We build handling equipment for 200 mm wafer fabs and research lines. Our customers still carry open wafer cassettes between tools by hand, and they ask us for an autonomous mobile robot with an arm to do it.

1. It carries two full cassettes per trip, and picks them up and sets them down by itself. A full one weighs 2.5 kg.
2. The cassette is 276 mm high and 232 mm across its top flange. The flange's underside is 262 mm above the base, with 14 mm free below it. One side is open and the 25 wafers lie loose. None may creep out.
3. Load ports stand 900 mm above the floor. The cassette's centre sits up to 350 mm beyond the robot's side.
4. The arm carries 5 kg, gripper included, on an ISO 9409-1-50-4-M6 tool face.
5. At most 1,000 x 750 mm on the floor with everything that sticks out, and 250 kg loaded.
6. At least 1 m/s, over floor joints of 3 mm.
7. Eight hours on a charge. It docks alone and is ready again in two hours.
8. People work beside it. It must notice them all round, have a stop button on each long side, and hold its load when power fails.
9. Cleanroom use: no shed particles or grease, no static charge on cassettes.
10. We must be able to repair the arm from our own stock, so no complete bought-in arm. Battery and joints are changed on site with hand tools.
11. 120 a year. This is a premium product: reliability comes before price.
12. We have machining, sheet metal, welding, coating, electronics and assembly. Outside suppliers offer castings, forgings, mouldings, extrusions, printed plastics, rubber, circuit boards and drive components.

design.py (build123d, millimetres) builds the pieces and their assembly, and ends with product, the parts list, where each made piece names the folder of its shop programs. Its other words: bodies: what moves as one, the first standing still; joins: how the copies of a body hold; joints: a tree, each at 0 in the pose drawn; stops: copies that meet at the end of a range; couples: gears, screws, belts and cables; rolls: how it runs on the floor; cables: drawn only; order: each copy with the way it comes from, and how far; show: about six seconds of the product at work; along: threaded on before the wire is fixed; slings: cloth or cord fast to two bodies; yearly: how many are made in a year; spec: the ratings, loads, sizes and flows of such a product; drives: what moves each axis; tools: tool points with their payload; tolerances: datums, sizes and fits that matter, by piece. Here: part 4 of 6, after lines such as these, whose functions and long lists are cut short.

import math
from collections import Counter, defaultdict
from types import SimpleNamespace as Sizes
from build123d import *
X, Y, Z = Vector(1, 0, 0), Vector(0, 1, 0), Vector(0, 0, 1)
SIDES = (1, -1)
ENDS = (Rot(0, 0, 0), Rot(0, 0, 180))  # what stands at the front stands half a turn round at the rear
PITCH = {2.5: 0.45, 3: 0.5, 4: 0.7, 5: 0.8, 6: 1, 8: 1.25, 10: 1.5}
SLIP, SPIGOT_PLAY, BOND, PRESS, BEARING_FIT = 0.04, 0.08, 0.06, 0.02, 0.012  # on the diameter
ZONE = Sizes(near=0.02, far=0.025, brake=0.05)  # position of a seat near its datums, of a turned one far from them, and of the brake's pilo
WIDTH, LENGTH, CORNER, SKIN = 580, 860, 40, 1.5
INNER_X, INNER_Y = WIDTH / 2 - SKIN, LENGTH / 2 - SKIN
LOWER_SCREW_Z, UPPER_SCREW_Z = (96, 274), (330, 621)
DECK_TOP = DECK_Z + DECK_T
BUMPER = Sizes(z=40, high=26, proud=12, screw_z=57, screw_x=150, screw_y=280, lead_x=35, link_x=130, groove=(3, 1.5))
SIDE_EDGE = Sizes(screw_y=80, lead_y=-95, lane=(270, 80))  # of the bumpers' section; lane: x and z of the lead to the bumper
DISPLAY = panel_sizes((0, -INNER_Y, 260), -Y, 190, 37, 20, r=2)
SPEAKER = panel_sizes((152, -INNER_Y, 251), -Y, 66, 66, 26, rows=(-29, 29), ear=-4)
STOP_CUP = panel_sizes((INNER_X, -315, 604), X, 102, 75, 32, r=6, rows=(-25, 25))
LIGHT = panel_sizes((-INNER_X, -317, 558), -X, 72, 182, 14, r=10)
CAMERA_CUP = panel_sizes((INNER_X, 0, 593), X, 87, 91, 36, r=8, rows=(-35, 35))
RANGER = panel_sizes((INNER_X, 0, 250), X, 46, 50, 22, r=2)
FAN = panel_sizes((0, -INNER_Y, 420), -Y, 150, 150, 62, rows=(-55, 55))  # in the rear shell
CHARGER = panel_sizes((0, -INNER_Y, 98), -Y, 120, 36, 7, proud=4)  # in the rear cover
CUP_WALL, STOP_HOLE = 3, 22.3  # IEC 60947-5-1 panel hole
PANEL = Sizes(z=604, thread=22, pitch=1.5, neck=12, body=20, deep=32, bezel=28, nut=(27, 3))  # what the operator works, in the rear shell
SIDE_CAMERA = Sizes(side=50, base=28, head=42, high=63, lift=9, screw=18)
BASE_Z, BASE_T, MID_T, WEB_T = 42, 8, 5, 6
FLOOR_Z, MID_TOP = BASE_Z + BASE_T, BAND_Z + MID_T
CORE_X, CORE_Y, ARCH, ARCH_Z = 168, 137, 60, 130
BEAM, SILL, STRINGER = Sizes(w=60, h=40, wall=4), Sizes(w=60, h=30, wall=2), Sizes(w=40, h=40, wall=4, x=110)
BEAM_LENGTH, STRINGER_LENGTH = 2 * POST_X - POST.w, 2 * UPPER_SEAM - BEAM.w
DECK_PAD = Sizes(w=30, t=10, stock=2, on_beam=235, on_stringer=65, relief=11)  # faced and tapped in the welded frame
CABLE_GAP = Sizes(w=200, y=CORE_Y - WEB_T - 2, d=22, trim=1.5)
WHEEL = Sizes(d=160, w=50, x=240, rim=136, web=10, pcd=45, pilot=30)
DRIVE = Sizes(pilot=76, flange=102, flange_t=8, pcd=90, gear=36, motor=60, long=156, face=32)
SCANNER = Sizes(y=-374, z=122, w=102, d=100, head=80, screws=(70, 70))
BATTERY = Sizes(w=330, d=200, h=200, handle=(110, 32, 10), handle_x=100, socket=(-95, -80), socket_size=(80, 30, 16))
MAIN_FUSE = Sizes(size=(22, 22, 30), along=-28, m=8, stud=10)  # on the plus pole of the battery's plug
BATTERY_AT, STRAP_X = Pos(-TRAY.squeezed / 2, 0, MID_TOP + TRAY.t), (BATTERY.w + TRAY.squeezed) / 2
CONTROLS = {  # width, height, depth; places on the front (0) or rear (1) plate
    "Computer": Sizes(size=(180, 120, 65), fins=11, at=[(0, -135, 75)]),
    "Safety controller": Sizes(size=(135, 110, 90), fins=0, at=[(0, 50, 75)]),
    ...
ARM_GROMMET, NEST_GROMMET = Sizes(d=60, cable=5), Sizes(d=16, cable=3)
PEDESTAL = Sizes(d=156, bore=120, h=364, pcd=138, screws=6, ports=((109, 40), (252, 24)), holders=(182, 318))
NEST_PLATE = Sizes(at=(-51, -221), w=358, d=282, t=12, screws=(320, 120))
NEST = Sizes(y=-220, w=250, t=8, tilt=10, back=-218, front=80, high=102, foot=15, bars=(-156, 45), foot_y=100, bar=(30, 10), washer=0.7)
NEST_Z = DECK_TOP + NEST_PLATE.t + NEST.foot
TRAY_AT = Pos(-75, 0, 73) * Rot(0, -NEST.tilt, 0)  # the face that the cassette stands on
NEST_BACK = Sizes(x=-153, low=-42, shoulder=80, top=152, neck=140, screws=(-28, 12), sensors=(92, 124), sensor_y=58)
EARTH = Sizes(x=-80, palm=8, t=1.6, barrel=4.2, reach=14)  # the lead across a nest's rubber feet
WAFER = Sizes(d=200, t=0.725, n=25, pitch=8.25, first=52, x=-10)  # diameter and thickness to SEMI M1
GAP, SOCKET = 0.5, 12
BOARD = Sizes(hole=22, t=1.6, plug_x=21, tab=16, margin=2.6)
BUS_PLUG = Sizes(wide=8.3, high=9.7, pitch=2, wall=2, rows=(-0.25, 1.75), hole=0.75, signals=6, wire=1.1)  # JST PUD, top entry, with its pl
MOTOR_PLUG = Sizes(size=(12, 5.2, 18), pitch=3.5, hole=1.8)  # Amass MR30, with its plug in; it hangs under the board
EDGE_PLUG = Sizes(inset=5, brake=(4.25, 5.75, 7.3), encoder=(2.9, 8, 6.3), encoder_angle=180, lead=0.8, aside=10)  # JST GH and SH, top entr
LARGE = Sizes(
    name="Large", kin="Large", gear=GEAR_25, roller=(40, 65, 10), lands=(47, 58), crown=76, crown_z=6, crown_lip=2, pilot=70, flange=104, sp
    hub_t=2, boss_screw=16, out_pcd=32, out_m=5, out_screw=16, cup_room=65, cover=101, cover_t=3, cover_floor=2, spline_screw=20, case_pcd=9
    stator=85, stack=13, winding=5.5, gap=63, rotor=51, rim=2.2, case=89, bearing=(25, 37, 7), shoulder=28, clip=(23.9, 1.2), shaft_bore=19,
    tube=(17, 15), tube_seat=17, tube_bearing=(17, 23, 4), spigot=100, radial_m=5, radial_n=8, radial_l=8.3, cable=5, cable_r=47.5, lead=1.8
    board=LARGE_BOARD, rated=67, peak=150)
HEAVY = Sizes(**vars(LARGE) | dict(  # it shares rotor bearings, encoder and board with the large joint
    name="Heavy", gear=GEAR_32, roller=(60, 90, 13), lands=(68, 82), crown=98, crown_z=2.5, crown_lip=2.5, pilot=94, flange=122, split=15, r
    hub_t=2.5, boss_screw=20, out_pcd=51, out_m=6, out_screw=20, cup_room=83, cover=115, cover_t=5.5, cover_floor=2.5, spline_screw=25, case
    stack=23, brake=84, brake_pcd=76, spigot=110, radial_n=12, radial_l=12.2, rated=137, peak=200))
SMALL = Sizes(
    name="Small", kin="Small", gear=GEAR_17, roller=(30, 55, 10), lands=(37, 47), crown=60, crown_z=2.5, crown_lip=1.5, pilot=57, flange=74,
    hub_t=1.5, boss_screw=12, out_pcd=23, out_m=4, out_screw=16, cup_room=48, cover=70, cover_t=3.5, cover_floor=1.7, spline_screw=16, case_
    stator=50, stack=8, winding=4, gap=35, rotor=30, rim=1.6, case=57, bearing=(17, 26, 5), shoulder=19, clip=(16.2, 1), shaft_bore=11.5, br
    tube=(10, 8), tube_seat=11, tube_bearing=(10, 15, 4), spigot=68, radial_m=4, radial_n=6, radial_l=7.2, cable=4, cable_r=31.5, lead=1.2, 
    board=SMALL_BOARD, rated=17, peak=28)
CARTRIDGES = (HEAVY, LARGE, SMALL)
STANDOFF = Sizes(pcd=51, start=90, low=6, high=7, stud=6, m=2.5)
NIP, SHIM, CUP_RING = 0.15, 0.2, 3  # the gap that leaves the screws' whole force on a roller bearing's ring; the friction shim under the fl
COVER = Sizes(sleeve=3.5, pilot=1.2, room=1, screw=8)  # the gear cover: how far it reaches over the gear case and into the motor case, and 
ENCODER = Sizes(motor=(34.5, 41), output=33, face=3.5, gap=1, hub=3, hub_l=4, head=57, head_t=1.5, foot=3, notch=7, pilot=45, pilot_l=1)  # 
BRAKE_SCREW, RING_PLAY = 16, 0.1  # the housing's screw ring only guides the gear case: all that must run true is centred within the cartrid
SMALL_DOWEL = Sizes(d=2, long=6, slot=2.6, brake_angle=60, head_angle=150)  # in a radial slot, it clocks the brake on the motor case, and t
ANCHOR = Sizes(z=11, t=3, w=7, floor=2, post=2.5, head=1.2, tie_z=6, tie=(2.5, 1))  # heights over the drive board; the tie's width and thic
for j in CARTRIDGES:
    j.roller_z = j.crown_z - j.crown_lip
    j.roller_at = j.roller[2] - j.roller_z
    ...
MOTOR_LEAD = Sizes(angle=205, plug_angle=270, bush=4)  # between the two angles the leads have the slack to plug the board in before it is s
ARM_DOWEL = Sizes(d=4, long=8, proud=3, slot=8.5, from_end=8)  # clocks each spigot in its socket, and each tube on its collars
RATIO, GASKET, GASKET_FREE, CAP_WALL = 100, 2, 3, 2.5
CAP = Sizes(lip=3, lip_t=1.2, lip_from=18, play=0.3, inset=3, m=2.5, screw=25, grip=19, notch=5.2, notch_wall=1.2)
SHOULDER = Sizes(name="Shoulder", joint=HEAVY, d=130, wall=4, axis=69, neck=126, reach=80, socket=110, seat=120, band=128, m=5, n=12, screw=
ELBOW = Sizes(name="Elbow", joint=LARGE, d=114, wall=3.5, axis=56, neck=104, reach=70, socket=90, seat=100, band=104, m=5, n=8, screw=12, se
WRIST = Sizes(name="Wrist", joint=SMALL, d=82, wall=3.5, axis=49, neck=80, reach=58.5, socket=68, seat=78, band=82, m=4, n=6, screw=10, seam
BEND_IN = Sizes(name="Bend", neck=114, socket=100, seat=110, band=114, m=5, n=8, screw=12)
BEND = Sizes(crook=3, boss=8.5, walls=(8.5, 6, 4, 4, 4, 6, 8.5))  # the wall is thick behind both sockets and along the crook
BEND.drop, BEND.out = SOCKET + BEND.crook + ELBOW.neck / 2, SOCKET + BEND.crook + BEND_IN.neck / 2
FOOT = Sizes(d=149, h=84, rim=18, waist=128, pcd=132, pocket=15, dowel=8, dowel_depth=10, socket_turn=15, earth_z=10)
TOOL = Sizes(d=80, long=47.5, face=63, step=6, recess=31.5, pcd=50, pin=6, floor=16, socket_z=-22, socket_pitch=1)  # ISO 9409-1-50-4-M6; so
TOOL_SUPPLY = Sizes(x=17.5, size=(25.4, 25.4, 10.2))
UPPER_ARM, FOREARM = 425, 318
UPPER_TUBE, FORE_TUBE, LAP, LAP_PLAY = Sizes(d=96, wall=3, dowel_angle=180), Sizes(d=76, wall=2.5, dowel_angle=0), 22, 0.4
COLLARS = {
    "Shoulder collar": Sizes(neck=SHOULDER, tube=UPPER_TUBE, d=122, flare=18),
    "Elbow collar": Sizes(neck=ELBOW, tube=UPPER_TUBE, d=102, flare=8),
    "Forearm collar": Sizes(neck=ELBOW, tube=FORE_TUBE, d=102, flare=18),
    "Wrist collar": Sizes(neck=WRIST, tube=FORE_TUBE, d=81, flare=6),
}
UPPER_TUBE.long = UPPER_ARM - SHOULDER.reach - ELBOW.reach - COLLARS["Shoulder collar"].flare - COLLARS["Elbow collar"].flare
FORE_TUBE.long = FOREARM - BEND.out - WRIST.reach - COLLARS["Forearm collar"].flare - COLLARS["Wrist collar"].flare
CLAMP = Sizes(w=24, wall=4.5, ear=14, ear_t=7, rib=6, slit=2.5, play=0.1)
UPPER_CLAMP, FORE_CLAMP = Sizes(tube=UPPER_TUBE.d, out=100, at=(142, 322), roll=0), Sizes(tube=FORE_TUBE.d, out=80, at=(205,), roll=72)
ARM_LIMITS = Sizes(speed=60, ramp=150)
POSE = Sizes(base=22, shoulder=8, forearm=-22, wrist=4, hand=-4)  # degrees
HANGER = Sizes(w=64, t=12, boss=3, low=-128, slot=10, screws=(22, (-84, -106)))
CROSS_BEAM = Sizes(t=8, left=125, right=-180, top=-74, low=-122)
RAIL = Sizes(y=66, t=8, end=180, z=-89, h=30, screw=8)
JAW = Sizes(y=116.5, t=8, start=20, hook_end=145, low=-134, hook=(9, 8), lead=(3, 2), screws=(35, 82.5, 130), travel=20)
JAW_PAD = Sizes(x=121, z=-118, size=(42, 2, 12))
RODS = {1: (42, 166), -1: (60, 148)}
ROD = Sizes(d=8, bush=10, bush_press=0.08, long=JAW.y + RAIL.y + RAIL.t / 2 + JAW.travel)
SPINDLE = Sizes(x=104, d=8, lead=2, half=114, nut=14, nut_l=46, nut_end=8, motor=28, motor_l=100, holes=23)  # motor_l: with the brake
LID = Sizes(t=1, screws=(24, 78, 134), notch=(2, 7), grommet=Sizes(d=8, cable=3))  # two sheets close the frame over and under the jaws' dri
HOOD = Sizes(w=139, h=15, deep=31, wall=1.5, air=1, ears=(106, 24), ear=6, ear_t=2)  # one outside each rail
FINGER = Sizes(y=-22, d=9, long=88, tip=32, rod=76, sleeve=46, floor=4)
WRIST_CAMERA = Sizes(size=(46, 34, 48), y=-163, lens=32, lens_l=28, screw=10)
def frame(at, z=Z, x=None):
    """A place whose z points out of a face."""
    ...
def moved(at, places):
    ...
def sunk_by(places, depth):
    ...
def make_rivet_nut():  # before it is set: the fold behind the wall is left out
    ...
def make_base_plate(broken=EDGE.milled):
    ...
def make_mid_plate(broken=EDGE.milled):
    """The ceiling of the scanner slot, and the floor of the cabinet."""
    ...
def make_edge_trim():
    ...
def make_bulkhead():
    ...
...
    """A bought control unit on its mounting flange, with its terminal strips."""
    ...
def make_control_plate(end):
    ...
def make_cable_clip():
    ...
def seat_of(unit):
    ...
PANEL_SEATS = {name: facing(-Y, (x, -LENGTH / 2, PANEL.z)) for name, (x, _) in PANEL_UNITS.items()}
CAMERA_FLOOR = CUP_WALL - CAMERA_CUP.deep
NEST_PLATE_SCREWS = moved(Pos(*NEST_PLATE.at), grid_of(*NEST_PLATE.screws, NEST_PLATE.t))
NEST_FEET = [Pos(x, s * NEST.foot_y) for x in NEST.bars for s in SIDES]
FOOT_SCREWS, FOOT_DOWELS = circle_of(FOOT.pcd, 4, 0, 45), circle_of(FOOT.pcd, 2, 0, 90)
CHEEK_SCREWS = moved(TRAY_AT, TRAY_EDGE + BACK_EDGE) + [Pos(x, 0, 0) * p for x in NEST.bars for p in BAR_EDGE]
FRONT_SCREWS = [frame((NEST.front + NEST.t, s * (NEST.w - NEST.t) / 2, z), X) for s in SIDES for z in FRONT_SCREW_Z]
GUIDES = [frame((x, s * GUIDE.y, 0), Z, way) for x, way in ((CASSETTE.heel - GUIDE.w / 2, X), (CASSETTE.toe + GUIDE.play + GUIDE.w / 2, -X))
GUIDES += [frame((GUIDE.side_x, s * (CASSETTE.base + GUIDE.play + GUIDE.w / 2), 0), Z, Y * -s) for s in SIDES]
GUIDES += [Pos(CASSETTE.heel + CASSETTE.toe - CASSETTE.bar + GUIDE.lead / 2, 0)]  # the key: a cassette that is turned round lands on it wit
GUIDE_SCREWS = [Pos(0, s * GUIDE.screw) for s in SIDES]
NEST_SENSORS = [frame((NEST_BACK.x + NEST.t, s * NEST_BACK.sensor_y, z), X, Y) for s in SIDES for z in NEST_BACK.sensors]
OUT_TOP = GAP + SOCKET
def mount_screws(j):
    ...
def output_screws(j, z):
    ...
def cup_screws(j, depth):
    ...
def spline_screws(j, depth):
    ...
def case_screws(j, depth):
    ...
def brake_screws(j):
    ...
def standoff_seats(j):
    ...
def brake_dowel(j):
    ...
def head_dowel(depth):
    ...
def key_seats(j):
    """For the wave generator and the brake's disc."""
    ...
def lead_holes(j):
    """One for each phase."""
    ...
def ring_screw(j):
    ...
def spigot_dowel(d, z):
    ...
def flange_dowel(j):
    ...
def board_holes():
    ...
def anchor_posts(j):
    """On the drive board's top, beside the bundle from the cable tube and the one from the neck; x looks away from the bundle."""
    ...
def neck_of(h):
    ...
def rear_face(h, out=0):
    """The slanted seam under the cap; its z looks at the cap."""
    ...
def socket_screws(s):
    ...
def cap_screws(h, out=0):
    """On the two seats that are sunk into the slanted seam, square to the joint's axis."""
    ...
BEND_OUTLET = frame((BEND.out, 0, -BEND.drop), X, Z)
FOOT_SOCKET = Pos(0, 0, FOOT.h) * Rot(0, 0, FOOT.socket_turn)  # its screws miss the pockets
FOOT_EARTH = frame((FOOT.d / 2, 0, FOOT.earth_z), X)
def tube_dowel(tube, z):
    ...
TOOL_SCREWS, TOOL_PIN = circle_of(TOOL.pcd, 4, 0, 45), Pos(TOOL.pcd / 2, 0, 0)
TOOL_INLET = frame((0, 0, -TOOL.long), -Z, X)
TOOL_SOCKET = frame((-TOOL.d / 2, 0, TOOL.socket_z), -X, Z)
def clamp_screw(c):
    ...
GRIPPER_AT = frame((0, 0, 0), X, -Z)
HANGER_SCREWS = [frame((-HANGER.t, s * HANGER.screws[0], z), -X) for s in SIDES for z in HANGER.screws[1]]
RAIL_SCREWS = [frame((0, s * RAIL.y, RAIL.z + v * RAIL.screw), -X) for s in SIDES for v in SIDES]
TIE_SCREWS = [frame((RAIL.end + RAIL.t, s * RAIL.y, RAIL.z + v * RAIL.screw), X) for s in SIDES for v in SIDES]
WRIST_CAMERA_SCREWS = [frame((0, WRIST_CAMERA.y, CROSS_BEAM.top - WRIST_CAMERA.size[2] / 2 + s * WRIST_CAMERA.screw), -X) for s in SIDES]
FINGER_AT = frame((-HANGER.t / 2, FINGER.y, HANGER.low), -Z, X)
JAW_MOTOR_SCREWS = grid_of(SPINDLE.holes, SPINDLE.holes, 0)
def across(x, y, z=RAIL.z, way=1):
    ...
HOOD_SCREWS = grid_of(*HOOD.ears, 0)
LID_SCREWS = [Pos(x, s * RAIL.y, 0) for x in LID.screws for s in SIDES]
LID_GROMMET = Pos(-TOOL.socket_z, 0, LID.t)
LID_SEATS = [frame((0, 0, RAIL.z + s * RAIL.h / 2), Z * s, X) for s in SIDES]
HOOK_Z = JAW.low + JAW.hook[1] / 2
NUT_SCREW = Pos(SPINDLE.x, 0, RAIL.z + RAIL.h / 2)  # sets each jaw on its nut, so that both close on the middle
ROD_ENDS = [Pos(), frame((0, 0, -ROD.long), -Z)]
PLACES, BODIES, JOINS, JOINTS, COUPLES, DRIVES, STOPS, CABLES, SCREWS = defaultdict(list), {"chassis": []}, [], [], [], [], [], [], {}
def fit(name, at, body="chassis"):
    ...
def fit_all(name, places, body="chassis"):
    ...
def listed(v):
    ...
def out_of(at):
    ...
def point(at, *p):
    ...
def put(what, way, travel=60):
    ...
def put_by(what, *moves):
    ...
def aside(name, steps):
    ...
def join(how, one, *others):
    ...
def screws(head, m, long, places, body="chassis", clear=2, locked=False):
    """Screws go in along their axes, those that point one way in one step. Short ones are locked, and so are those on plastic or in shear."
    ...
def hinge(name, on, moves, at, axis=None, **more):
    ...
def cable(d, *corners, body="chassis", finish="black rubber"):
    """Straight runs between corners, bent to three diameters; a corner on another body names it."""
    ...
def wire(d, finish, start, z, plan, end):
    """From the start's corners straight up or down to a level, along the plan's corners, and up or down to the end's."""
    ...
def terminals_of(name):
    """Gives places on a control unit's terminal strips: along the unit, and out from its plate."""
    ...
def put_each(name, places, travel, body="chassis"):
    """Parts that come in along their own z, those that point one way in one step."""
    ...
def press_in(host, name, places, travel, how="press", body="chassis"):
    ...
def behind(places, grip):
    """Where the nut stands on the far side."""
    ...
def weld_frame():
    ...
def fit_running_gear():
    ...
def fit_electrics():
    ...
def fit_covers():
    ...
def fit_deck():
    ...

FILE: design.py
def fit_nest(k):
    end = ENDS[k]
    plate, nest = end * Pos(0, 0, DECK_TOP), end * Pos(0, NEST.y, NEST_Z)
    tilted = nest * TRAY_AT
    up, forward, sideways = out_of(tilted), tilted.x_axis.direction, nest.y_axis.direction
    hole = (NEST_PLATE.at[0], -CORE_Y)
    steps = put(sole := fit("Nest plate", plate), Z) + screws("Countersunk", 6, 20, moved(plate, NEST_PLATE_SCREWS)) + press_in(sole, "Nest grommet", [plate * Pos(*hole, NEST_PLATE.t)], 30)
    steps += put(fit_all("Nest foot", moved(nest * Pos(0, 0, -NEST.foot), NEST_FEET)), Z, 20)
    tray = fit("Nest tray", tilted)
    built = put(tray, up) + put(fit_all("Nest guide", moved(tilted, GUIDES)), up) + screws("Button", 4, 16, [tilted * g * p for g in GUIDES for p in behind(GUIDE_SCREWS, NEST.t)])
    built += put(fit("Nest cheek", nest * Pos(0, (NEST.w - NEST.t) / 2)), sideways) + put([fit("Nest back", tilted), *fit_all("Nest bar", [nest * Pos(x, 0, 0) for x in NEST.bars])], -sideways, 260)
    built += put(fit("Nest cheek", nest * Pos(0, (NEST.t - NEST.w) / 2)), -sideways) + screws("Button", 4, 16, moved(nest, sunk_by(CHEEK_SCREWS, -NEST.t)))
    built += put(fit("Nest front", nest), nest.x_axis.direction) + screws("Button", 4, 16, moved(nest, FRONT_SCREWS))
    built += put(fit_all("Nest sensor", moved(tilted, NEST_SENSORS)), forward) + screws("Cap", 3, 16, moved(tilted, sunk_by(NEST_SENSORS, -10)))
    lugs = [nest * frame((NEST.bars[0], 0, 0), -Z, X), nest * frame((EARTH.x, 0, -NEST.foot), Z, -X)]
    upper, lower = (put_each("Ring terminal", [lug], 10) + screws("Button", 4, 8, [lug * Pos(0, 0, EARTH.t)]) for lug in lugs)
    mouths, bends = ([point(lug, x, 0, EARTH.barrel / 2) for lug in lugs] for x in (EARTH.reach, 2 * EARTH.reach))
    cable(2.5, mouths[0], bends[0], (bends[0] + bends[1]) / 2 + sideways * 15, bends[1], mouths[1], finish="green rubber")
    steps += lower + aside(f"nest {k + 1}", built + upper) + put(f"@nest {k + 1}", Z, 450)
    seats = moved(nest * Pos(0, 0, NEST.bar[1]), NEST_FEET)
    steps += put_each("Lock washer M6", seats, 110) + screws("Cap", 6, 16, sunk_by(seats, -NEST.washer))
    load = ("front cassette", "chassis")[k]  # both only stand in their guides, and the gripper lifts either
    cassette = fit("Cassette", tilted, load)
    if k == 0:
        JOINTS.append({"name": load, "type": "slide", "on": "chassis", "moves": load, "at": listed(tilted.position), "axis": listed(up), "range": [0, 50], "loose": True})
    else:
        join("rests", cassette, tray)
    wafers = fit_all("Wafer", [tilted * Pos(WAFER.x - 0.48, 0, WAFER.first + n * WAFER.pitch) for n in range(WAFER.n)], load)
    for wafer in wafers:
        join("rests", wafer, cassette)
    x, y, (low, high) = NEST_BACK.x + NEST.t + 6, NEST_BACK.sensor_y, NEST_BACK.sensors
    for z in (low, high):
        cable(3, point(tilted, x, y - 11, z), point(tilted, x, 11 - y, z))
    cable(3, point(tilted, x, y, high - 11), point(tilted, x, y, low + 11))
    down, lane, last = point(end, *hole, NEST_Z + 24), 155 * (2 * k - 1), terminals_of("Computer")(*((-20, 22), (75, 10))[k], top=True)
    first = [point(tilted, *p) for p in ((x, y, low - 11), (x, y, 50), (x, 0, 50), (x, 0, -26))]
    wire(NEST_GROMMET.cable, "black rubber", [*first, down], TOP_RUN, [(lane, down.Y), (lane, last.Y)], [last])
    return steps, aside(f"cassette {k + 1}", put(cassette, up) + put(wafers, forward, 220)) + put_by(f"@cassette {k + 1}", up * 30, sideways * -300)


def dowel(host, at, body, proud=ARM_DOWEL.proud):
    return press_in(host, "Arm dowel", sunk_by([at], ARM_DOWEL.long - proud), 10, body=body)

def fit_gear(name, j, nose, turned, link, output):
    """What goes into the housing from the front: the roller bearing between its four clamping pieces, and the flexspline."""
    front, g = out_of(nose), j.gear
    part = lambda piece, body, place: fit(f"{j.name} {piece}", place, body)
    hub, tube, cup = part("output hub", output, turned), part("cable tube", output, turned), part("flexspline", output, turned)
    rollers = [part("roller bearing inner", output, turned * Pos(0, 0, -j.roller_at)), part("roller bearing outer", link, nose * Pos(0, 0, -j.roller_at))]
    join("glue", hub, tube)
    join("press", hub, rollers[0])
    steps = put(hub, front) + put(tube, front, 140) + put(rollers, front, 20) + put(part("bearing housing", link, nose), front, 30) + put(part("gear case", link, nose), -front, 130)
    steps += put(part("friction shim", output, turned * Pos(0, 0, -j.hub_at)), -front, 130) + put(cup, -front, 130) + put(part("cup ring", output, turned * Pos(0, 0, -j.cup_at - g.boss_t)), -front, 130)
    steps += screws("Cap", g.m, j.boss_screw, moved(turned, cup_screws(j, j.cup_at + g.boss_t + CUP_RING)), output, g.cup)
    steps = aside(f"{name} gear", steps) + put(f"@{name} gear", front, 140) + screws("Cap", j.m, j.screw, moved(nose, mount_screws(j)), link)
    flange = part("output flange", output, turned)
    steps += aside(f"{name} output", put(flange, front) + dowel(flange, turned * flange_dowel(j), output)) + put(f"@{name} output", front, 20)
    return cup, tube, steps + screws("Cap", j.out_m, j.out_screw, moved(turned, output_screws(j, OUT_TOP)), output)


def fit_motor(name, j, nose, link, rotor, output):
    """What goes into the housing from the rear, in this order: circular spline, gear cover with rotor and wave generator, stator, and brake."""
    front, wide = out_of(nose), j.bearing[2]
    part = lambda piece, body, place=nose: fit(f"{j.name} {piece}", place, body)
    bearing = lambda depth: [fit(f"{j.kin} rotor bearing {ring}", nose * Pos(0, 0, -depth - wide), body) for ring, body in (("inner", rotor), ("outer", link))]
    spline, generator, cover = part("circular spline", link), part("wave generator", rotor), part("gear cover", link)
    shaft, magnets, case, stator = part("rotor shaft", rotor), part("rotor", rotor), part("motor case", link), part("stator", link)
    windings = [part("end winding", link, nose * Pos(0, 0, -j.stack_at - j.stack / 2) * Rot(a, 0, 0) * Pos(0, 0, j.stack / 2)) for a in (0, 180)]
    near, far, keys = bearing(j.front_at), bearing(j.rear_at), fit_all("Shaft key", moved(nose, key_seats(j)), rotor)
    pilot = [fit(f"{j.kin} tube bearing {ring}", nose * Pos(0, 0, -j.shaft_end), body) for ring, body in (("inner", output), ("outer", rotor))]
    join("glue", shaft, magnets)
    join("press", shaft, near[0], far[0], pilot[1])  # all on the bench, with the shaft's other end on the anvil
    join("glue", cover, near[1])
    join("glue", case, stator)
    built = put(shaft, front) + put(pilot, -front, 20) + put(magnets, -front) + put(far, -front, 30)
    built += aside(f"{name} cover", put(cover, front) + put(near, -front, 15)) + put(f"@{name} cover", front, 40)
    built += put_by(keys[0], nose.x_axis.direction * 3, front * 40) + put(keys[1], nose.x_axis.direction) + put(generator, front, 30)
    built += put(fit(f"{j.kin} shaft circlip", nose * Pos(0, 0, 0.05 - j.spline_at) * Rot(0, 0, 180), rotor), front, 8)
    steps = put(spline, -front, 130) + aside(f"{name} rotor", built) + put(f"@{name} rotor", -front, 130)
    steps += screws("Button", j.gear.m, j.spline_screw, moved(nose, spline_screws(j, j.cover_at + j.cover_floor)), link)
    built = put(case, front) + press_in(case, "Lead bush", moved(nose, sunk_by(lead_holes(j), MOTOR_LEAD.bush + 0.1)), 10, body=link)
    built += press_in(case, "Small dowel", moved(nose, sunk_by(brake_dowel(j), SMALL_DOWEL.long / 2)), 10, body=link)
    built += put(fit(f"{j.kin} wave washer", nose * Pos(0, 0, -j.brake_at), link), front, 90) + put([stator, *windings], front, 80)
    steps += aside(f"{name} stator", built) + put(f"@{name} stator", -front, 110) + screws("Cap", j.case_m, COVER.screw, moved(nose, case_screws(j, j.case_at + j.case_t)), link, locked=True)
    brake = [part("brake", link), part("brake disc", rotor)]
    steps += put(brake, -front, 20) + screws("Cap", 2.5, BRAKE_SCREW, moved(nose, sunk_by(brake_screws(j), -j.brake_l)), link)
    steps += press_in(brake[0], "Small dowel", moved(nose, sunk_by(head_dowel(j.brake_back), SMALL_DOWEL.long / 2)), 10, body=link)
    return Sizes(spline=spline, generator=generator, shaft=shaft, stator=stator, magnets=magnets, steps=steps)


def wire_joint(j, nose, link):
    """The leads of motor, brake and encoder, and the flat tails from both ties to the bus plugs."""
    b, top, over = j.board, -j.board_at - BOARD.t, lambda high, d: -j.board_at - BOARD.t - high - 3.1 * d
    polar = lambda r, angle, z: point(nose * Rot(0, 0, angle), r, 0, z)
    for k, hole in enumerate(lead_holes(j)):  # side by side round the motor case
        start, z, x = MOTOR_LEAD.angle + (k - 1) * j.lead_step, hole.position.Z, (k - 1) * MOTOR_PLUG.pitch
        lane, half_way = z + (2 - k) * (j.lead + 0.2), (start + MOTOR_LEAD.plug_angle + (k - 1) * 5) / 2
        cable(j.lead, polar(j.stator / 2 - j.rim - 1, start, z), polar(j.lead_r, start, z), polar(j.lead_r + 0.5, half_way, lane), point(nose, x, -b.motor_r, lane),
              point(nose, x, -b.motor_r, MOTOR_PLUG.size[2] - j.board_at), body=link, finish="orange rubber")
    for d, colour, angle, r, z, plug in ((1.2, "red", -b.brake_angle, j.brake / 2, 3 - j.brake_back, EDGE_PLUG.brake),
                                         (1, "grey", -EDGE_PLUG.encoder_angle, ENCODER.head / 2, -j.brake_back - ENCODER.foot, EDGE_PLUG.encoder)):
        rim, inset, beside = b.d / 2 + EDGE_PLUG.lead, b.d / 2 - EDGE_PLUG.inset, angle - EDGE_PLUG.aside
        cable(d, polar(r, beside, z), polar(rim, beside, z), polar(rim, beside, over(plug[2], d)), polar(inset, angle, over(plug[2], d)), polar(inset, angle, top - plug[2]), body=link, finish=f"{colour} rubber")
    tied, arch, pins = top - ANCHOR.tie_z - ANCHOR.tie[0], over(BUS_PLUG.high, BUS_PLUG.wire), BOARD.plug_x + sum(BUS_PLUG.rows) / 2
    for start, end in ((0, -pins), (j.cable_r, pins)):
        cable(BUS_PLUG.wire, *[point(nose, x, 0, z) for x, z in ((start, tied), (start, arch), (end, arch), (end, top - BUS_PLUG.high))], body=link)
    return tied


def fit_joint(name, h, nose, socket, link, output, sense, span):
    """Builds a joint into its housing. The housing is part of link; the output flange sits in socket, which is part of output."""
    j, b, rotor, front = h.joint, h.joint.board, f"{name} rotor", out_of(nose)
    turned, back, board_at = socket * Pos(0, 0, GAP) * Rot(180, 0, 0), nose * Pos(0, 0, -j.brake_back), nose * Pos(0, 0, -j.board_at) * Rot(180, 0, 0)
    shared = lambda piece, body, place: fit(f"{j.kin} {piece}", place, body)
    housing, board, top = fit(f"{h.name} housing", nose, link), fit(b.name, board_at, link), board_at * Pos(0, 0, BOARD.t)
    cup, tube, steps = fit_gear(name, j, nose, turned, link, output)
    motor = fit_motor(name, j, nose, link, rotor, output)
    rings = [shared("motor encoder", rotor, back), shared("output encoder", output, back)]
    plugs = fit_all(b.bus, [top * Rot(0, 0, a) * Pos(BOARD.plug_x, 0) for a in (0, 180)], link)
    plugs += [fit(plug, top * Rot(0, 0, a) * Pos(b.d / 2 - EDGE_PLUG.inset, 0), link) for plug, a in (("Brake plug", b.brake_angle), ("Encoder plug", EDGE_PLUG.encoder_angle))]
    motor_plug, liner = fit("Motor plug", board_at * Pos(0, b.motor_r) * Rot(180, 0, 0), link), fit(f"{j.name} tube liner", turned, output)
    anchor, gaskets = shared("cable anchor", link, top), fit_all(f"{h.name} gasket", [nose * rear_face(h).location * end for end in ENDS], link)
    join("glue", motor.shaft, rings[0])  # medium-strength retaining compound with activator: no force goes through the rotor bearings, and the ring comes off warm
    join("press", tube, liner)
    join("solder", board, *plugs, motor_plug)
    join("glue", housing, *gaskets)
    steps = put(housing, front) + steps + motor.steps + put(rings[0], -front, 15) + put(rings[1], -front, 15)
    steps += put_each("Set screw M2.5x3, nylon patch", [back * ring_screw(j)], 4, output) + put(shared("read head", link, back), -front, 15) + put(liner, -front, 150)
    steps += put(fit_all("Low standoff", moved(nose, sunk_by(standoff_seats(j), -ENCODER.foot)), link), -front, 10)
    steps += aside(f"{name} board", put(board, -front) + put(plugs, -front, 10) + put(motor_plug, front, 10)) + put(f"@{name} board", -front, 70)
    posts = [top * Pos(x, y) for x, y in board_holes()]
    steps += put(fit_all("High standoff", moved(nose, sunk_by(standoff_seats(j), j.brake_back - j.board_at - BOARD.t)), link), -front, 10)
    steps += put(anchor, -front, 30) + screws("Cap", STANDOFF.m, 6, sunk_by(posts, -STANDOFF.high - ANCHOR.floor), link, 6, locked=True) + put(gaskets, -front)
    # Once the arm stands and the bus is threaded and plugged in
    join("tie", anchor, *(ties := fit_all(f"{j.kin} cable tie", [top * p * Pos(0, 0, ANCHOR.tie_z) for p in anchor_posts(j)], link)))
    closing = [{"put": ties, "in_place": "tied"}] + put(fit(f"{h.name} cap", nose, link), -front, 70) + screws("Cap", CAP.m, CAP.screw, moved(nose, cap_screws(h, CAP.grip)), link, 30, locked=True)
    axis, parent, child = (-front, output, link) if sense > 0 else (front, link, output)
    hinge(name, parent, child, nose, axis, range=span)
    hinge(rotor, link, rotor, nose, axis)
    COUPLES.append({"follows": rotor, "drive": name, "ratio": sense * RATIO, "between": [motor.generator, motor.spline if sense > 0 else cup], "unit": True})
    DRIVES.append({"joint": name, "by": [motor.stator, motor.magnets], "rated": j.rated, "peak": j.peak, "speed": 180, "brake": True})
    tied = wire_joint(j, nose, link)
    by_neck = [(link, point(nose, j.cable_r, 0, z)) for z in (tied, -h.axis)]
    by_tube = [(link, point(nose, 0, 0, tied)), (output, point(nose, 0, 0, j.hub_z))]
    return Sizes(name=name, built=aside(name, steps), closing=closing, by_neck=by_neck, by_tube=by_tube)


def close_socket(at, s, body, holder, band):
    """Radial screws into the spigot, and the band stretched over them."""
    steps = screws("Countersunk", s.m, s.screw, moved(at, socket_screws(s)), body, locked=True)
    join("press", holder, ring := fit(band, at, body))  # its own stretch holds it, and it is drawn with its free bore
    return steps + [{"put": [ring], "in_place": "opened"}]


def fit_tube(name, tube, collars, necks, body, clamp, origin, outward):
    way = out_of(necks[0])
    ends = [fit(collar, neck, body) for collar, neck in zip(collars, necks)]
    pipe = fit(name, necks[0] * Pos(0, 0, COLLARS[collars[0]].flare), body)
    join("glue", pipe, *ends)
    clamps = []
    for along in clamp.at:
        at = frame(origin + way * along, way, outward) * Rot(0, 0, clamp.roll)
        join("clamp", ring := fit(name.replace("tube", "clamp"), at, body), pipe)
        places = [at * clamp_screw(clamp)]
        clamps += put(ring, way, tube.long) + screws("Cap", 4, 20, places, body) + put_each("Lock nut M4", behind(places, 2 * CLAMP.ear_t), 10, body)
    steps = put(ends[0], way) + put(pipe, way, 30) + clamps + put(ends[1], way, 30)
    for end, c, neck in zip(ends, map(COLLARS.get, collars), necks):  # before the glue sets
        steps += dowel(end, neck * tube_dowel(tube, c.flare + ARM_DOWEL.from_end), body, -0.2) + dowel(end, neck * spigot_dowel(c.neck.socket, -SOCKET / 2), body)
    return aside(name, steps) + put("@" + name, way, 30)


def fit_gripper(tool):
    at = tool * GRIPPER_AT
    back, left, up = at.x_axis.direction, at.y_axis.direction, out_of(at)
    spindle = at * across(SPINDLE.x, 0)
    jaws = dict(zip(SIDES, ("left jaw", "right jaw")))
    nuts = [fit("Jaw nut", at * across(SPINDLE.x, s * (JAW.y + JAW.t - SPINDLE.nut_l), way=s), jaws[s]) for s in SIDES]
    unit = [fit("Jaw motor", at * across(SPINDLE.x, RAIL.y - RAIL.t / 2), "hand"), fit("Lead screw", spindle, "jaw screw")]
    steps = []
    for s in SIDES:
        rail = fit("Gripper rail", at * Pos(0, s * RAIL.y), "hand")
        bushes = fit_all("Rod bush", [at * across(x, s * RAIL.y - RAIL.t / 2) for xs in RODS.values() for x in xs], "hand")
        join("press", rail, *bushes)
        steps += put(rail, left * s, 70) + put(bushes, left * s, 12)
        if s > 0:
            steps += put(unit + nuts, -left, 80) + screws("Cap", 2.5, 16, moved(at * across(SPINDLE.x, RAIL.y + RAIL.t / 2), JAW_MOTOR_SCREWS), "hand")
    steps += put(fit("Gripper cross beam", at, "hand"), -back) + screws("Button", 4, 16, moved(at, RAIL_SCREWS), "hand")
    steps += put(fit("Gripper tie", at, "hand"), back) + screws("Button", 4, 16, moved(at, TIE_SCREWS), "hand")
    for s in SIDES:  # the washers at the rods' free ends stop the jaws
        rods = [at * across(x, s * JAW.y, way=s) for x in RODS[s]]
        ends = [rod * ROD_ENDS[1] for rod in rods]
        steps += put(fit_all("Guide rod", rods, jaws[s]), left * s, ROD.long) + put(fit_all("Large washer", ends, jaws[s]), left * -s, 10) + screws("Button", 4, 8, sunk_by(ends, -1), jaws[s])
    for s, name in zip(SIDES, ("Left drive hood", "Right drive hood")):
        seat = at * across(SPINDLE.x, s * (RAIL.y + RAIL.t / 2), way=s)
        steps += put(fit(name, seat, "hand"), left * s, 70) + screws("Cap", 2.5, 8, moved(seat, sunk_by(HOOD_SCREWS, -HOOD.ear_t)), "hand", locked=True)
    for s, name, seat in zip(SIDES, ("Upper gripper lid", "Lower gripper lid"), moved(at, LID_SEATS)):
        steps += put(lid := fit(name, seat, "hand"), up * s, 20) + screws("Button", 3, 6, moved(seat, sunk_by(LID_SCREWS, -LID.t)), "hand", locked=True)
        steps += press_in(lid, "Lid grommet", [seat * LID_GROMMET], 10, body="hand") if s > 0 else []
    for s in SIDES:
        jaw = fit("Jaw", at * Pos(0, s * (JAW.y + JAW.t / 2)), jaws[s])
        hook = at * frame(((JAW.start + JAW.hook_end) * (s < 0), s * (JAW.y - JAW.hook[0] / 2), 0), Z, X * s)
        join("glue", jaw, pad := fit("Jaw pad", at * Pos(JAW_PAD.x, s * (JAW.y - JAW_PAD.size[1] / 2), JAW_PAD.z), jaws[s]))
        steps += put(jaw, left * s, 20) + put(pad, -left * s, 10) + put(fit("Set screw M4x8, nylon patch", at * Pos(0, s * (JAW.y + JAW.t / 2), -SLIP / 2) * NUT_SCREW, jaws[s]), up, 10)
        steps += screws("Button", 4, 16, [at * across(x, s * (JAW.y + JAW.t), way=s) for x in RODS[s]], jaws[s])
        steps += put(fit("Jaw hook", hook, jaws[s]), -up, 20) + screws("Button", 3, 16, [at * across(x, s * (JAW.y + JAW.t), HOOK_Z, s) for x in JAW.screws], jaws[s])
        JOINTS.append({"name": jaws[s], "type": "slide", "on": "hand", "moves": jaws[s], "at": listed(spindle.position), "axis": listed(left * s), "range": [0, JAW.travel]})
    long, _, high = WRIST_CAMERA.size
    camera = [fit("Wrist camera", at, "hand"), fit("Wrist camera lens", at * Pos(CROSS_BEAM.t + long / 2, WRIST_CAMERA.y, CROSS_BEAM.top - high), "hand")]
    steps += put(camera, -left) + screws("Cap", 3, 12, moved(at, WRIST_CAMERA_SCREWS), "hand")
    steps += put(fit("Gripper hanger", at, "hand"), -back) + screws("Cap", 5, 20, moved(at, HANGER_SCREWS), "hand")
    steps += put(fit("Finger stud, thread lock", at * FINGER_AT * Pos(0, 0, 10), "hand"), -up, 15) + put(fit("Steady finger", at * FINGER_AT, "hand"), -up, 15)
    steps += put(fit("Finger tip", at * FINGER_AT, "hand"), -up, 35) + screws("Cap", 4, 12, [at * FINGER_AT * Pos(0, 0, FINGER.rod + FINGER.floor)], "hand", 12, locked=True)
    hinge("jaw screw", "hand", "jaw screw", spindle)
    COUPLES.append({"follows": "jaw screw", "drive": "left jaw", "ratio": 360 / SPINDLE.lead, "between": [unit[1], nuts[0]], "unit": True})
    COUPLES.append({"follows": "right jaw", "drive": "jaw screw", "ratio": SPINDLE.lead / 360, "between": [nuts[1], unit[1]], "unit": True})
    DRIVES.append({"joint": "left jaw", "by": unit, "rated": 80, "peak": 160, "speed": 30, "brake": True})
    x, z, under_rods = -TOOL.socket_z, -TOOL.d / 2 - 9, RAIL.z - 10
    cable(3, *[point(at, *p) for p in ((x, 0, z), (x, 0, under_rods), (SPINDLE.x - SPINDLE.motor / 2, 0, under_rods))], body="hand", finish="light grey rubber")
    cable(3, *[point(at, *p) for p in ((x, -3, z), (x, -3, -62), (x, WRIST_CAMERA.y, -62), (x, WRIST_CAMERA.y, CROSS_BEAM.top))], body="hand", finish="light grey rubber")
    return aside("gripper", steps) + put("@gripper", -back, 20) + screws("Cap", 6, 20, moved(tool, sunk_by(TOOL_SCREWS, -HANGER.t)), "hand")


def fit_arm():
    turn = lambda a, b, degrees: a * math.cos(math.radians(degrees)) + b * math.sin(math.radians(degrees))
    side, ahead = turn(-X, Y, POSE.base), turn(Y, X, POSE.base)
    upper, fore, down = turn(Z, ahead, POSE.shoulder), turn(ahead, Z, POSE.forearm), turn(-Z, ahead, POSE.wrist)
    tool_way = turn(side.cross(down), side, POSE.hand)
    next_to = lambda socket, x: frame(point(socket, 0, 0, GAP), -out_of(socket), x)  # a nose that looks into a socket
    neck_on = lambda nose, h, way: frame(point(nose, 0, 0, GAP + h.reach) + way * h.axis, way, -out_of(nose))  # a housing whose neck takes that nose's output
    foot = Pos(0, 0, DECK_TOP + PEDESTAL.h)
    top = foot * FOOT_SOCKET
    n1 = next_to(top, side)
    n2 = next_to(n1 * neck_of(SHOULDER), upper)
    n3 = frame(point(n2, 0, 0, -SHOULDER.axis) + upper * UPPER_ARM - side * ELBOW.axis, -side, -upper)
    bend = next_to(n3, fore)
    n4 = frame(point(bend, 0, 0, -BEND.drop) + fore * FOREARM + side * WRIST.axis, side, -fore)
    n5 = neck_on(n4, WRIST, down)
    n6 = neck_on(n5, WRIST, tool_way)
    tool = frame(point(n6, 0, 0, GAP + TOOL.long), tool_way, -down)
    s2, s4, s5, s6 = n1 * neck_of(SHOULDER), n5 * neck_of(WRIST), n6 * neck_of(WRIST), tool * TOOL_INLET
    folded = 90 - POSE.forearm - POSE.shoulder
    j1 = fit_joint("base", SHOULDER, n1, top, "shoulder link", "chassis", 1, [-360, 360])
    j2 = fit_joint("shoulder", SHOULDER, n2, s2, "upper arm", "shoulder link", 1, [-360, 360])
    j3 = fit_joint("elbow", ELBOW, n3, bend, "upper arm", "forearm", -1, [folded - 160, folded + 160])
    j4 = fit_joint("wrist 1", WRIST, n4, s4, "forearm", "wrist 1 link", -1, [-360, 360])
    j5 = fit_joint("wrist 2", WRIST, n5, s5, "wrist 1 link", "wrist 2 link", -1, [-360, 360])
    j6 = fit_joint("wrist 3", WRIST, n6, s6, "wrist 2 link", "hand", -1, [-360, 360])
    dowels = fit_all("Foot dowel", moved(foot * Pos(0, 0, -12), FOOT_DOWELS))
    join("press", "Pedestal-1", *dowels)
    steps = put(dowels, Z, 20) + put(fit("Foot", foot), Z) + screws("Cap", 8, 35, moved(foot, sunk_by(FOOT_SCREWS, -FOOT.rim))) + screws("Button", 4, 8, [foot * FOOT_EARTH])
    steps += j1.built + put("@base", Z, 30) + close_socket(top, SHOULDER, "chassis", "Foot-1", "Shoulder band")
    steps += j2.built + put("@shoulder", side, 30) + close_socket(s2, SHOULDER, "shoulder link", "Shoulder housing-1", "Shoulder band")
    necks = [n2 * neck_of(SHOULDER), n3 * neck_of(ELBOW)]
    steps += fit_tube("Upper arm tube", UPPER_TUBE, ("Shoulder collar", "Elbow collar"), necks, "upper arm", UPPER_CLAMP, point(n2, 0, 0, -SHOULDER.axis), upper.cross(side))
    steps += close_socket(necks[0], SHOULDER, "upper arm", "Shoulder housing-2", "Shoulder band")
    steps += j3.built + put("@elbow", upper, 30) + close_socket(necks[1], ELBOW, "upper arm", "Elbow housing-1", "Elbow neck band")
    steps += put(fit("Elbow bend", bend, "forearm"), -side, 30) + close_socket(bend, BEND_IN, "forearm", "Elbow bend-1", "Elbow band")
    necks = [bend * BEND_OUTLET, n4 * neck_of(WRIST)]
    steps += fit_tube("Forearm tube", FORE_TUBE, ("Forearm collar", "Wrist collar"), necks, "forearm", FORE_CLAMP, point(bend, 0, 0, -BEND.drop), fore.cross(side))
    steps += close_socket(necks[0], ELBOW, "forearm", "Elbow bend-1", "Elbow neck band")
    for k, (joint, way, socket, body) in enumerate(((j4, fore, necks[1], "forearm"), (j5, side, s4, "wrist 1 link"), (j6, down, s5, "wrist 2 link"))):
        steps += joint.built + put("@" + joint.name, way, 30) + close_socket(socket, WRIST, body, f"Wrist housing-{k + 1}", "Wrist band")
    flange, supply = fit("Tool flange", tool, "hand"), fit("Tool supply", tool * Pos(TOOL_SUPPLY.x, 0, -TOOL.floor), "hand")
    join("glue", flange, supply)
    steps += aside("tool flange", put(flange, tool_way) + put(supply, -tool_way, 40)) + put("@tool flange", tool_way, 30) + close_socket(s6, WRIST, "hand", flange, "Wrist band")
    join("press", flange, pin := fit("Tool dowel", tool * TOOL_PIN * Pos(0, 0, -7), "hand"))
    steps += put(fit("Tool socket", tool * TOOL_SOCKET, "hand"), down, 12) + put(pin, tool_way, 12)
    steps += [step for joint in (j1, j2, j3, j4, j5, j6) for step in joint.closing] + fit_gripper(tool)
    socket, (long, _, high) = terminals_of("Arm controller")(0, 22, top=True), TOOL_SUPPLY.size
    cable(LARGE.cable, *j1.by_tube, (0, 0, HIGH_RUN), (0, socket.Y, HIGH_RUN), socket)
    cable(LARGE.cable, *j1.by_neck, *j2.by_tube[::-1])
    cable(LARGE.cable, *j2.by_neck, *j3.by_neck[::-1])
    cable(SMALL.cable, *j3.by_tube, ("forearm", point(bend, 0, 0, -BEND.drop)), *j4.by_neck[::-1])
    cable(SMALL.cable, *j4.by_tube, *j5.by_neck[::-1])
    cable(SMALL.cable, *j5.by_tube, *j6.by_neck[::-1])
    cable(SMALL.cable, *j6.by_tube, point(tool, 0, 0, -33), point(tool, TOOL_SUPPLY.x - long / 2 + 2, 0, -TOOL.floor - high), body="hand")
    cable(3, point(tool, TOOL_SUPPLY.x - long / 2, 0, TOOL.socket_z), point(tool * TOOL_SOCKET, 0, 0, -8), body="hand")
    TOOLS.append({"on": flange, "at": listed(tool.position), "payload_kg": 5})
    return steps


def lay_harness():
    """Low runs pass through the clips on the sills, high ones through those under the beams; the battery's way out, to -x, stays free."""
    red, black, grey, yellow = (f"{colour} rubber" for colour in ("red", "black", "grey", "yellow"))
    low, over_low, gap = 250, 260, CABLE_GAP.y - CABLE_GAP.d / 2
    isolator, contactor, fuses, supply, branch, computer, safety, arm, drive, resistor, relay, radio = (terminals_of(name) for name in (
        "Isolator", "Contactor", "Fuse block", "Converter", "Branch fuses", "Computer", "Safety controller", "Arm controller", "Wheel servo drive", "Braking resistor", "Charging relay", "Radio"))
    pole = lambda along, up=0: point(BATTERY_AT, BATTERY.socket[0] + along, BATTERY.socket[1], BATTERY.h + BATTERY.socket_size[2] + up)
    off_battery = lambda along, start, up, lane, y: [pole(along, start), pole(along, up), (pole(along).X, y, pole(along, up).Z), (lane, y, pole(along, up).Z)]
    # Single cores of 10 mm2: plus from the main fuse by way of isolator and contactors, and minus by way of the isolator, to the fuse block
    wire(7, red, off_battery(MAIN_FUSE.along, MAIN_FUSE.size[2], 55, -225, -148), over_low, [(-225, isolator(0, 10).Y)], [isolator(-20, 10)])
    for a, b, z in ((isolator(18, 10), contactor(-15, 10), 288), (contactor(15, 10), contactor(-15, 10, 1), 288), (contactor(15, 10, 1), fuses(-38, 10), 280), (isolator(8, 22), fuses(-30, 22), 272)):
        wire(7, red, [a], z, [], [b])
    wire(7, black, off_battery(0, 0, 45, -215, -160), low, [(-215, isolator(0, 34).Y)], [isolator(-15, 34)])
    wire(7, black, [isolator(15, 34)], 262, [], [fuses(-22, 34)])
    # Single cores of 6 mm2: from the charging block through the relay to the fuse block, behind the isolator
    from_dock = lambda x: [(x, INNER_Y - CHARGER.deep, CHARGER.at[2]), (x, 380, CHARGER.at[2]), (x, 330, 66), (x, 245, 66), (x, 190, 110), (x, gap, 110)]
    for colour, x, z, along, lane, out in ((red, 28, 274, 10, 191, 10), (black, 37, 266, -10, 199, 34)):
        wire(6, colour, from_dock(x), z, [(x, relay(0, 8).Y)], [relay(along, 8)])
        wire(6, colour, [relay(along, 38)], over_low, [(lane, 238), (lane, -225)], [fuses(36, out)])
    wire(3, grey, from_dock(-28), 258, [(-28, relay(0, 15).Y)], [relay(0, 15)])  # the dock's pilot feeds the relay's coil
    # Two cores each, plus and minus: 2.5 mm2 to each wheel drive, 1.5 mm2 to the arm controller
    wire(9, black, [fuses(4, 22)], low, [(194, drive(0, 20).Y)], [drive(20, 20)])
    wire(9, black, [fuses(15, 22)], low, [(205, 320), (drive(0, 20, 1).X, 320)], [drive(0, 20, 1)])
    wire(7, black, [fuses(25, 22)], over_low, [(215, 310), (48, 310)], [arm(-48, 22)])
    wire(4, black, [drive(-20, 8)], 284, [], [resistor(-12, 8)])
    wire(4, black, [drive(20, 8, 1)], 284, [], [resistor(12, 8)])
    cable(7, fuses(0, 22, top=True), supply(0, 22))
    wire(7, black, [supply(-32, 22)], 425, [], [branch(6, 22, top=True)])
    cable(4, branch(0, 10, top=True), safety(58, 10))
    wire(4, black, [branch(-6, 28, top=True)], 413, [], [computer(60, 28)])
    wire(3, black, [(60, 380, FAN.at[2]), (225, 380, FAN.at[2])], low, [(225, branch(0, 28).Y)], [branch(0, 28)])
    # Supply and signals in one sheath
    for k, (s, side) in enumerate(zip(SIDES, ("left", "right"))):
        end = drive(42 * s, 20, k)
        wire(8, "orange rubber", [(f"{side} rocker", (end.X, DRIVE.motor / 2, WHEEL.d / 2)), (end.X, gap, WHEEL.d / 2)], 254, [], [end])
        wire(4, grey, [arm(-65 * s, 12)], 402, [], [drive(0, 12, k, top=True)])  # logic supply, CAN, safe stop and brake release
    wire(4, grey, [safety(-50, 22)], 420, [], [computer(75, 22)])
    cable(3, safety(-5, 22), contactor(0, 22, 1, top=True), finish=grey)  # coils and mirror contacts
    wire(3, grey, [safety(-30, 10)], 408, [], [contactor(0, 10, top=True)])
    wire(3, red, [fuses(-30, 34, top=True)], 432, [], [safety(62, 34)])  # the brakes' release supply
    rising = lambda end, y: [(end.X, y, 418), (end.X, end.Y, 418), end]
    round_battery = lambda x, y, lane: [(x, gap, 228), (x, y, 228), (lane, y, 228), (lane, -140, 228)]
    for s, side, along in zip(SIDES, ("left", "right"), (22, 14)):  # the wheels' safety encoders
        x = s * safety(22, 34).X
        wire(5, yellow, [(f"{side} rocker", (x, -DRIVE.motor / 2, WHEEL.d / 2)), (x, -gap, WHEEL.d / 2)], low, [(x, -332)], rising(safety(along, 34), -332))
    x, y, z, back = BUMPER.lead_x, -SCANNER.y - SCANNER.d / 2, BUMPER.screw_z, LENGTH / 2 - 6
    wire(4, grey, [(15, -y, 140), (15, -gap, 140)], low, [(15, -300)], rising(safety(46, 34), -300))  # scanners
    wire(4, grey, [(0, y, 158), (0, 220, 158), (0, 180, 135), (0, gap, 135), *round_battery(0, 145, 222)], over_low, [(222, -316)], rising(safety(38, 34), -316))
    wire(3, grey, [(x, -back, z), (x, -220, z), (x, -220, 100), (x, -gap, 100)], low, [(x, -308)], rising(safety(54, 34), -308))  # bumpers
    wire(3, grey, [(-x, back, z), (-x, 220, z), (-x, 220, 100), (-x, gap, 100), *round_battery(-x, 152, 228)], over_low, [(228, -324)], rising(safety(30, 34), -324))
    link, lead, (lane, over) = BUMPER.link_x, SIDE_EDGE.lead_y, SIDE_EDGE.lane
    for end in ENDS:  # each side edge is in series with a bumper
        cable(3, *[point(end, *p) for p in ((link, -back, z), (link, 10 - back, z), (link, 10 - back, over), (lane, 10 - back, over), (lane, lead, over), (lane, lead, z), (WIDTH / 2 - 6, lead, z))], finish=grey)
    cable(4, (-88, DISPLAY.deep - INNER_Y, DISPLAY.at[2]), (-88, -320, DISPLAY.at[2]), *rising(computer(47, 34), -320), finish=grey)
    x, _, z = SPEAKER.at
    wire(3, grey, [(x, SPEAKER.deep - INNER_Y, z)], z, [(x, -340)], rising(computer(55, 34), -340))
    device = lambda name, side=0: point(ENDS[1] * PANEL_SEATS[name], side * PANEL.body / 2, 0, 8 * abs(side) - PANEL.deep)
    for s, name in zip(SIDES, ("Reset button", "Brake release button")):
        cable(3, device(name, s), device("Mode switch", -s), finish=grey)
    inlet = device("Charge inlet")
    wire(6, black, [inlet, (inlet.X, 352, inlet.Z)], over_low, [(207, 352), (207, -225)], [fuses(24, 35)])  # two cores of 1.5 mm2
    for d, name, end in ((5, "Service socket", arm(60, 22, top=True)), (3, "Antenna", radio(-15, 22, top=True))):
        wire(d, grey, [device(name)], PANEL.z, [(device(name).X, 330), (end.X, 300)], [end])
    for d, finish, start, z, lane, end in (
            (4, grey, [arm(100, 22, top=True)], HIGH_RUN, -165, computer(-30, 22, top=True)),  # Ethernet
            (4, grey, [pole(28)], HIGH_RUN, -155, computer(0, 10, top=True)),  # the battery's CAN
            (3, yellow, [relay(0, 22, top=True)], HIGH_RUN, 165, safety(40, 22, top=True)),  # the charging relay's mirror contact
            (4, grey, [radio(10, 10, top=True)], HIGH_RUN, -175, computer(-40, 10, top=True)),
            (5, grey, [arm(-120, 22, top=True)], HIGH_RUN, 155, safety(50, 10, top=True)),  # logic supply, safe stop and brake release
            (4, grey, [device("Mode switch"), device("Mode switch") - Y * 40], PANEL.z, 175, safety(10, 30, top=True)),
            (4, yellow, [STOP_TERMINALS[0]], STOP_CUP.at[2], 80, safety(30, 40, top=True)),
            (4, yellow, [STOP_TERMINALS[1]], STOP_CUP.at[2], -175, safety(-30, 40, top=True)),
            (4, grey, [(INNER_X + CAMERA_FLOOR, 0, TOP_RUN)], TOP_RUN, 185, computer(45, 32, top=True)),
            (4, grey, [(-INNER_X - CAMERA_FLOOR, 0, TOP_RUN)], TOP_RUN, -185, computer(-50, 34, top=True)),
            (3, grey, [(LIGHT.deep - INNER_X, LIGHT.at[1], HIGH_RUN)], HIGH_RUN, -215, computer(-80, 22, top=True)),
            (3, grey, [(INNER_X - LIGHT.deep, -LIGHT.at[1], TOP_RUN)], TOP_RUN, 165, computer(65, 18, top=True))):
        wire(d, finish, start, z, [(lane, Vector(start[-1]).Y), (lane, end.Y)], [end])
    for s, lane, end in ((1, 175, safety(58, 25, top=True)), (-1, -185, safety(-50, 16, top=True))):  # range sensors
        z = RANGER.at[2]
        wire(3, yellow, [(s * (INNER_X - RANGER.deep), 0, z), (s * 245, 0, z), (s * 245, -150, z)], HIGH_RUN, [(lane, -150), (lane, end.Y)], [end])


HIGH_RUN, TOP_RUN = 592, CAMERA_CUP.at[2] + SIDE_CAMERA.lift

STOP_TERMINALS = [point(end * seat_of(STOP_CUP), 0, 0, CUP_WALL - STOP_CUP.deep - 47) for end in ENDS]
ROLLING, TOOLS, SLINGS = [], [], []
ORDER = weld_frame() + fit_running_gear() + fit_electrics() + fit_deck()
(FRONT_NEST, FRONT_CASSETTE), (REAR_NEST, REAR_CASSETTE) = fit_nest(0), fit_nest(1)
ORDER += FRONT_NEST + REAR_NEST + fit_arm() + fit_covers() + FRONT_CASSETTE + REAR_CASSETTE
lay_harness()


def copies(name, piece):
    return [at * piece for at in PLACES[name]]


def arm_at(*degrees):
    return dict(zip(("base", "shoulder", "elbow", "wrist 1", "wrist 2", "wrist 3"), degrees))


def swing_time(degrees):
    """Of a move that starts and ends smoothly, within the arm's limits."""
    return math.ceil(10 * max(1.5 * degrees / ARM_LIMITS.speed, math.sqrt(6 * degrees / ARM_LIMITS.ramp))) / 10


def made(folder, material, finish, **more):
    return {"folder": folder, "material": material, "finish": finish, **more}


def bought(name, material, finish, grams, *threads, **more):
    return {"bought": name, "material": material, "finish": finish, "grams": grams, **({"threads": [t for ts in threads for t in ts]} if threads else {}), **more}


def thread(places, m, depth, male=False, pitch=None):
    return [{"male": male, "d": m, "pitch": pitch or PITCH[m], "from": listed(p.position), "to": listed(point(p, 0, 0, -depth))} for p in places]


def fit_at(d, z, size):
    return {"at": [d / 2, 0, z], "size": size}


def seat_at(d, z, size, position=ZONE.near):
    return {**fit_at(d, z, size), "position": position, "ra": 0.8}


def socket_at(at, s):
    return {"at": listed(point(at, -s.socket / 2, 0, -2)), "size": "H8"}


def face_at(d, z, place=0.05):
    return {"at": [d / 2, 0, z], "place": place}


def held(face, axis, *features):
    """A piece's tolerances, with a point on each of its two datums."""
    return {"general": "ISO 2768-mK", "datums": [face, axis], "features": list(features)}


STEEL, SHEET, ALUMINIUM, FOLDED, CAST = "mild steel S235", "steel DC01", "aluminium 6061-T6", "aluminium 5052-H32", "aluminium A356"
WHITE, ARM_WHITE, FRAME_GREY, BLUE = "#f5f5ee paint", "#f7f7f7 paint", "#55575a paint", "#6fb0e6 paint"
for j in CARTRIDGES:
    j.reducer = f"strain wave reducer, cup component set {j.gear.size}, {RATIO} to 1, {j.gear.rated} N m, solid wave generator bored {j.bearing[0]} with keyway"
HEAVY.rollers, LARGE.rollers, SMALL.rollers = (f"crossed roller bearing {' x '.join(map(str, j.roller))}, split outer ring, {load} kN, sealed" for j, load in zip(CARTRIDGES, (24.3, 10.6, 8.36)))
HEAVY.motor, HEAVY.holding = "frameless torque motor 85 x 23, 48 V, 750 W, 2.4 N m, 3000 rpm", "thin spring-applied brake 2.4 N m, 48 V, bore 25, 84 x 11, with pilots"
LARGE.motor, SMALL.motor = "frameless torque motor 85 x 13, 48 V, 440 W, 1.4 N m, 3000 rpm", "frameless torque motor 50 x 8, 48 V, 100 W, 0.25 N m, 3800 rpm"
LARGE.holding, SMALL.holding = "thin spring-applied brake 1.6 N m, 48 V, bore 25, 72 x 11, with pilots", "thin spring-applied brake 0.35 N m, 48 V, bore 17, 57 x 10, with pilots"
for j in (LARGE, SMALL):
    j.encoder = f"inductive dual absolute encoder 57 x 6, 19 bit, 3.3 V SPI, with self-powered turn counter, two rings of bore {j.bearing[0]} and {j.tube[0]}"
WHEEL_MOTOR = "servo gear motor 48 V, 400 W, 3000 rpm, flange 60, planetary gearbox 20 to 1, 23 N m, with commutation encoder, sine-cosine safety encoder PL d, spring brake and wheel bearings"
DRIVE_WHEEL = "drive wheel 160 x 50, conductive polyurethane on aluminium"
SWIVEL_CASTOR = "cleanroom swivel castor, conductive 75 mm wheel, 100 mm high, 75 kg"
STOP_BUTTON = "emergency stop switch for a 22 mm hole, latching mushroom head 40, two NC contacts"
JAW_DRIVE = "servo motor 28, 24 V, 30 W, 0.2 N m, with encoder, driver, spring-applied brake 0.2 N m and left- and right-hand lead screw Tr8x2 with two closed, polymer-lined nuts that run dry"
PANEL_THREAD = thread([Pos(0, 0, -0.5)], PANEL.thread, PANEL.neck - 0.5, True, PANEL.pitch)
DOOR_LATCH, CAMERA = "flush cabinet latch 102 x 28, quarter turn with detent", "smart camera 24 V 3 W with lens"

if __name__ == "__main__":
    assembly = Compound(children=[
        *copies("Base plate", make_base_plate()),  # Base plate
        *copies("Mid plate", make_mid_plate()),  # Mid plate
        *copies("Bulkhead", make_bulkhead()),  # Bulkhead
        *copies("Core web", make_core_web()),  # Core web
        *copies("Rib", make_rib()),  # Rib
        *copies("Pivot lug", make_pivot_lug()),  # Pivot lug
        *copies("Skirt lug", make_cover_lug(LOWER_SCREW_Z[0] - FLOOR_Z, BASE_T)),  # Skirt lug
        *copies("Band lug", make_cover_lug(LOWER_SCREW_Z[1] - MID_TOP, MID_T)),  # Band lug
        *copies("Post", make_post()),  # Post
        *copies("Sill", make_beam(SILL, BEAM_LENGTH)),  # Sill
        *copies("Beam", make_beam(BEAM, BEAM_LENGTH, DECK_PAD.on_beam)),  # Beam
        *copies("Stringer", make_beam(STRINGER, STRINGER_LENGTH, DECK_PAD.on_stringer)),  # Stringer
        *copies("Deck pad", make_deck_pad()),  # Deck pad
        *copies("Rivet nut", make_rivet_nut()),  # Rivet nut
        *copies("Edge trim", make_edge_trim()),  # Edge trim
        *copies("Cable clip", make_cable_clip()),  # Cable clip
        *copies("Pivot boss", make_pivot_boss()),  # Pivot boss
        *copies("Side rocker", make_side_rocker()),  # Side rocker
        *copies("Cross rocker", make_cross_rocker()),  # Cross rocker
        *copies("Castor pad", make_castor_pad()),  # Castor pad
        *copies("Pivot pin", make_pivot_pin()),  # Pivot pin
        *copies("Pivot bush", make_pivot_bush()),  # Pivot bush
        *copies("Circlip", make_circlip()),  # Circlip
        *copies("Rocker buffer", make_buffer()),  # Rocker buffer
        *copies("Castor plate", make_castor_plate()),  # Castor plate
        *copies("Castor fork", make_castor_fork()),  # Castor fork
        *copies("Castor wheel", make_castor_wheel()),  # Castor wheel
        *copies("Wheel motor", make_wheel_motor()),  # Wheel motor
        *copies("Wheel motor output", make_wheel_motor_output()),  # Wheel motor output
        *copies("Wheel centre", make_wheel_centre()),  # Wheel centre
        *copies("Tyre", make_tyre()),  # Tyre
        *copies("Slot floor", make_slot_floor()),  # Slot floor
        *copies("Scanner stand", make_scanner_stand()),  # Scanner stand
        *copies("Safety scanner", make_scanner()),  # Safety scanner
        *copies("Battery tray", make_battery_tray()),  # Battery tray
        *copies("Battery strap", make_battery_strap()),  # Battery strap
        *copies("Battery pad", make_battery_pad()),  # Battery pad
        *copies("Battery", make_battery()),  # Battery
        *copies("Front control plate", make_control_plate(0)),  # Front control plate
        *copies("Rear control plate", make_control_plate(1)),  # Rear control plate
        *copies("Computer", make_control(CONTROLS["Computer"])),  # Computer
        *copies("Safety controller", make_control(CONTROLS["Safety controller"])),  # Safety controller
        *copies("Main fuse", make_main_fuse()),  # Main fuse
        *copies("Isolator", make_control(CONTROLS["Isolator"])),  # Isolator
        *copies("Contactor", make_control(CONTROLS["Contactor"])),  # Contactor
        *copies("Fuse block", make_control(CONTROLS["Fuse block"])),  # Fuse block
        *copies("Converter", make_control(CONTROLS["Converter"])),  # Converter
        *copies("Arm controller", make_control(CONTROLS["Arm controller"])),  # Arm controller
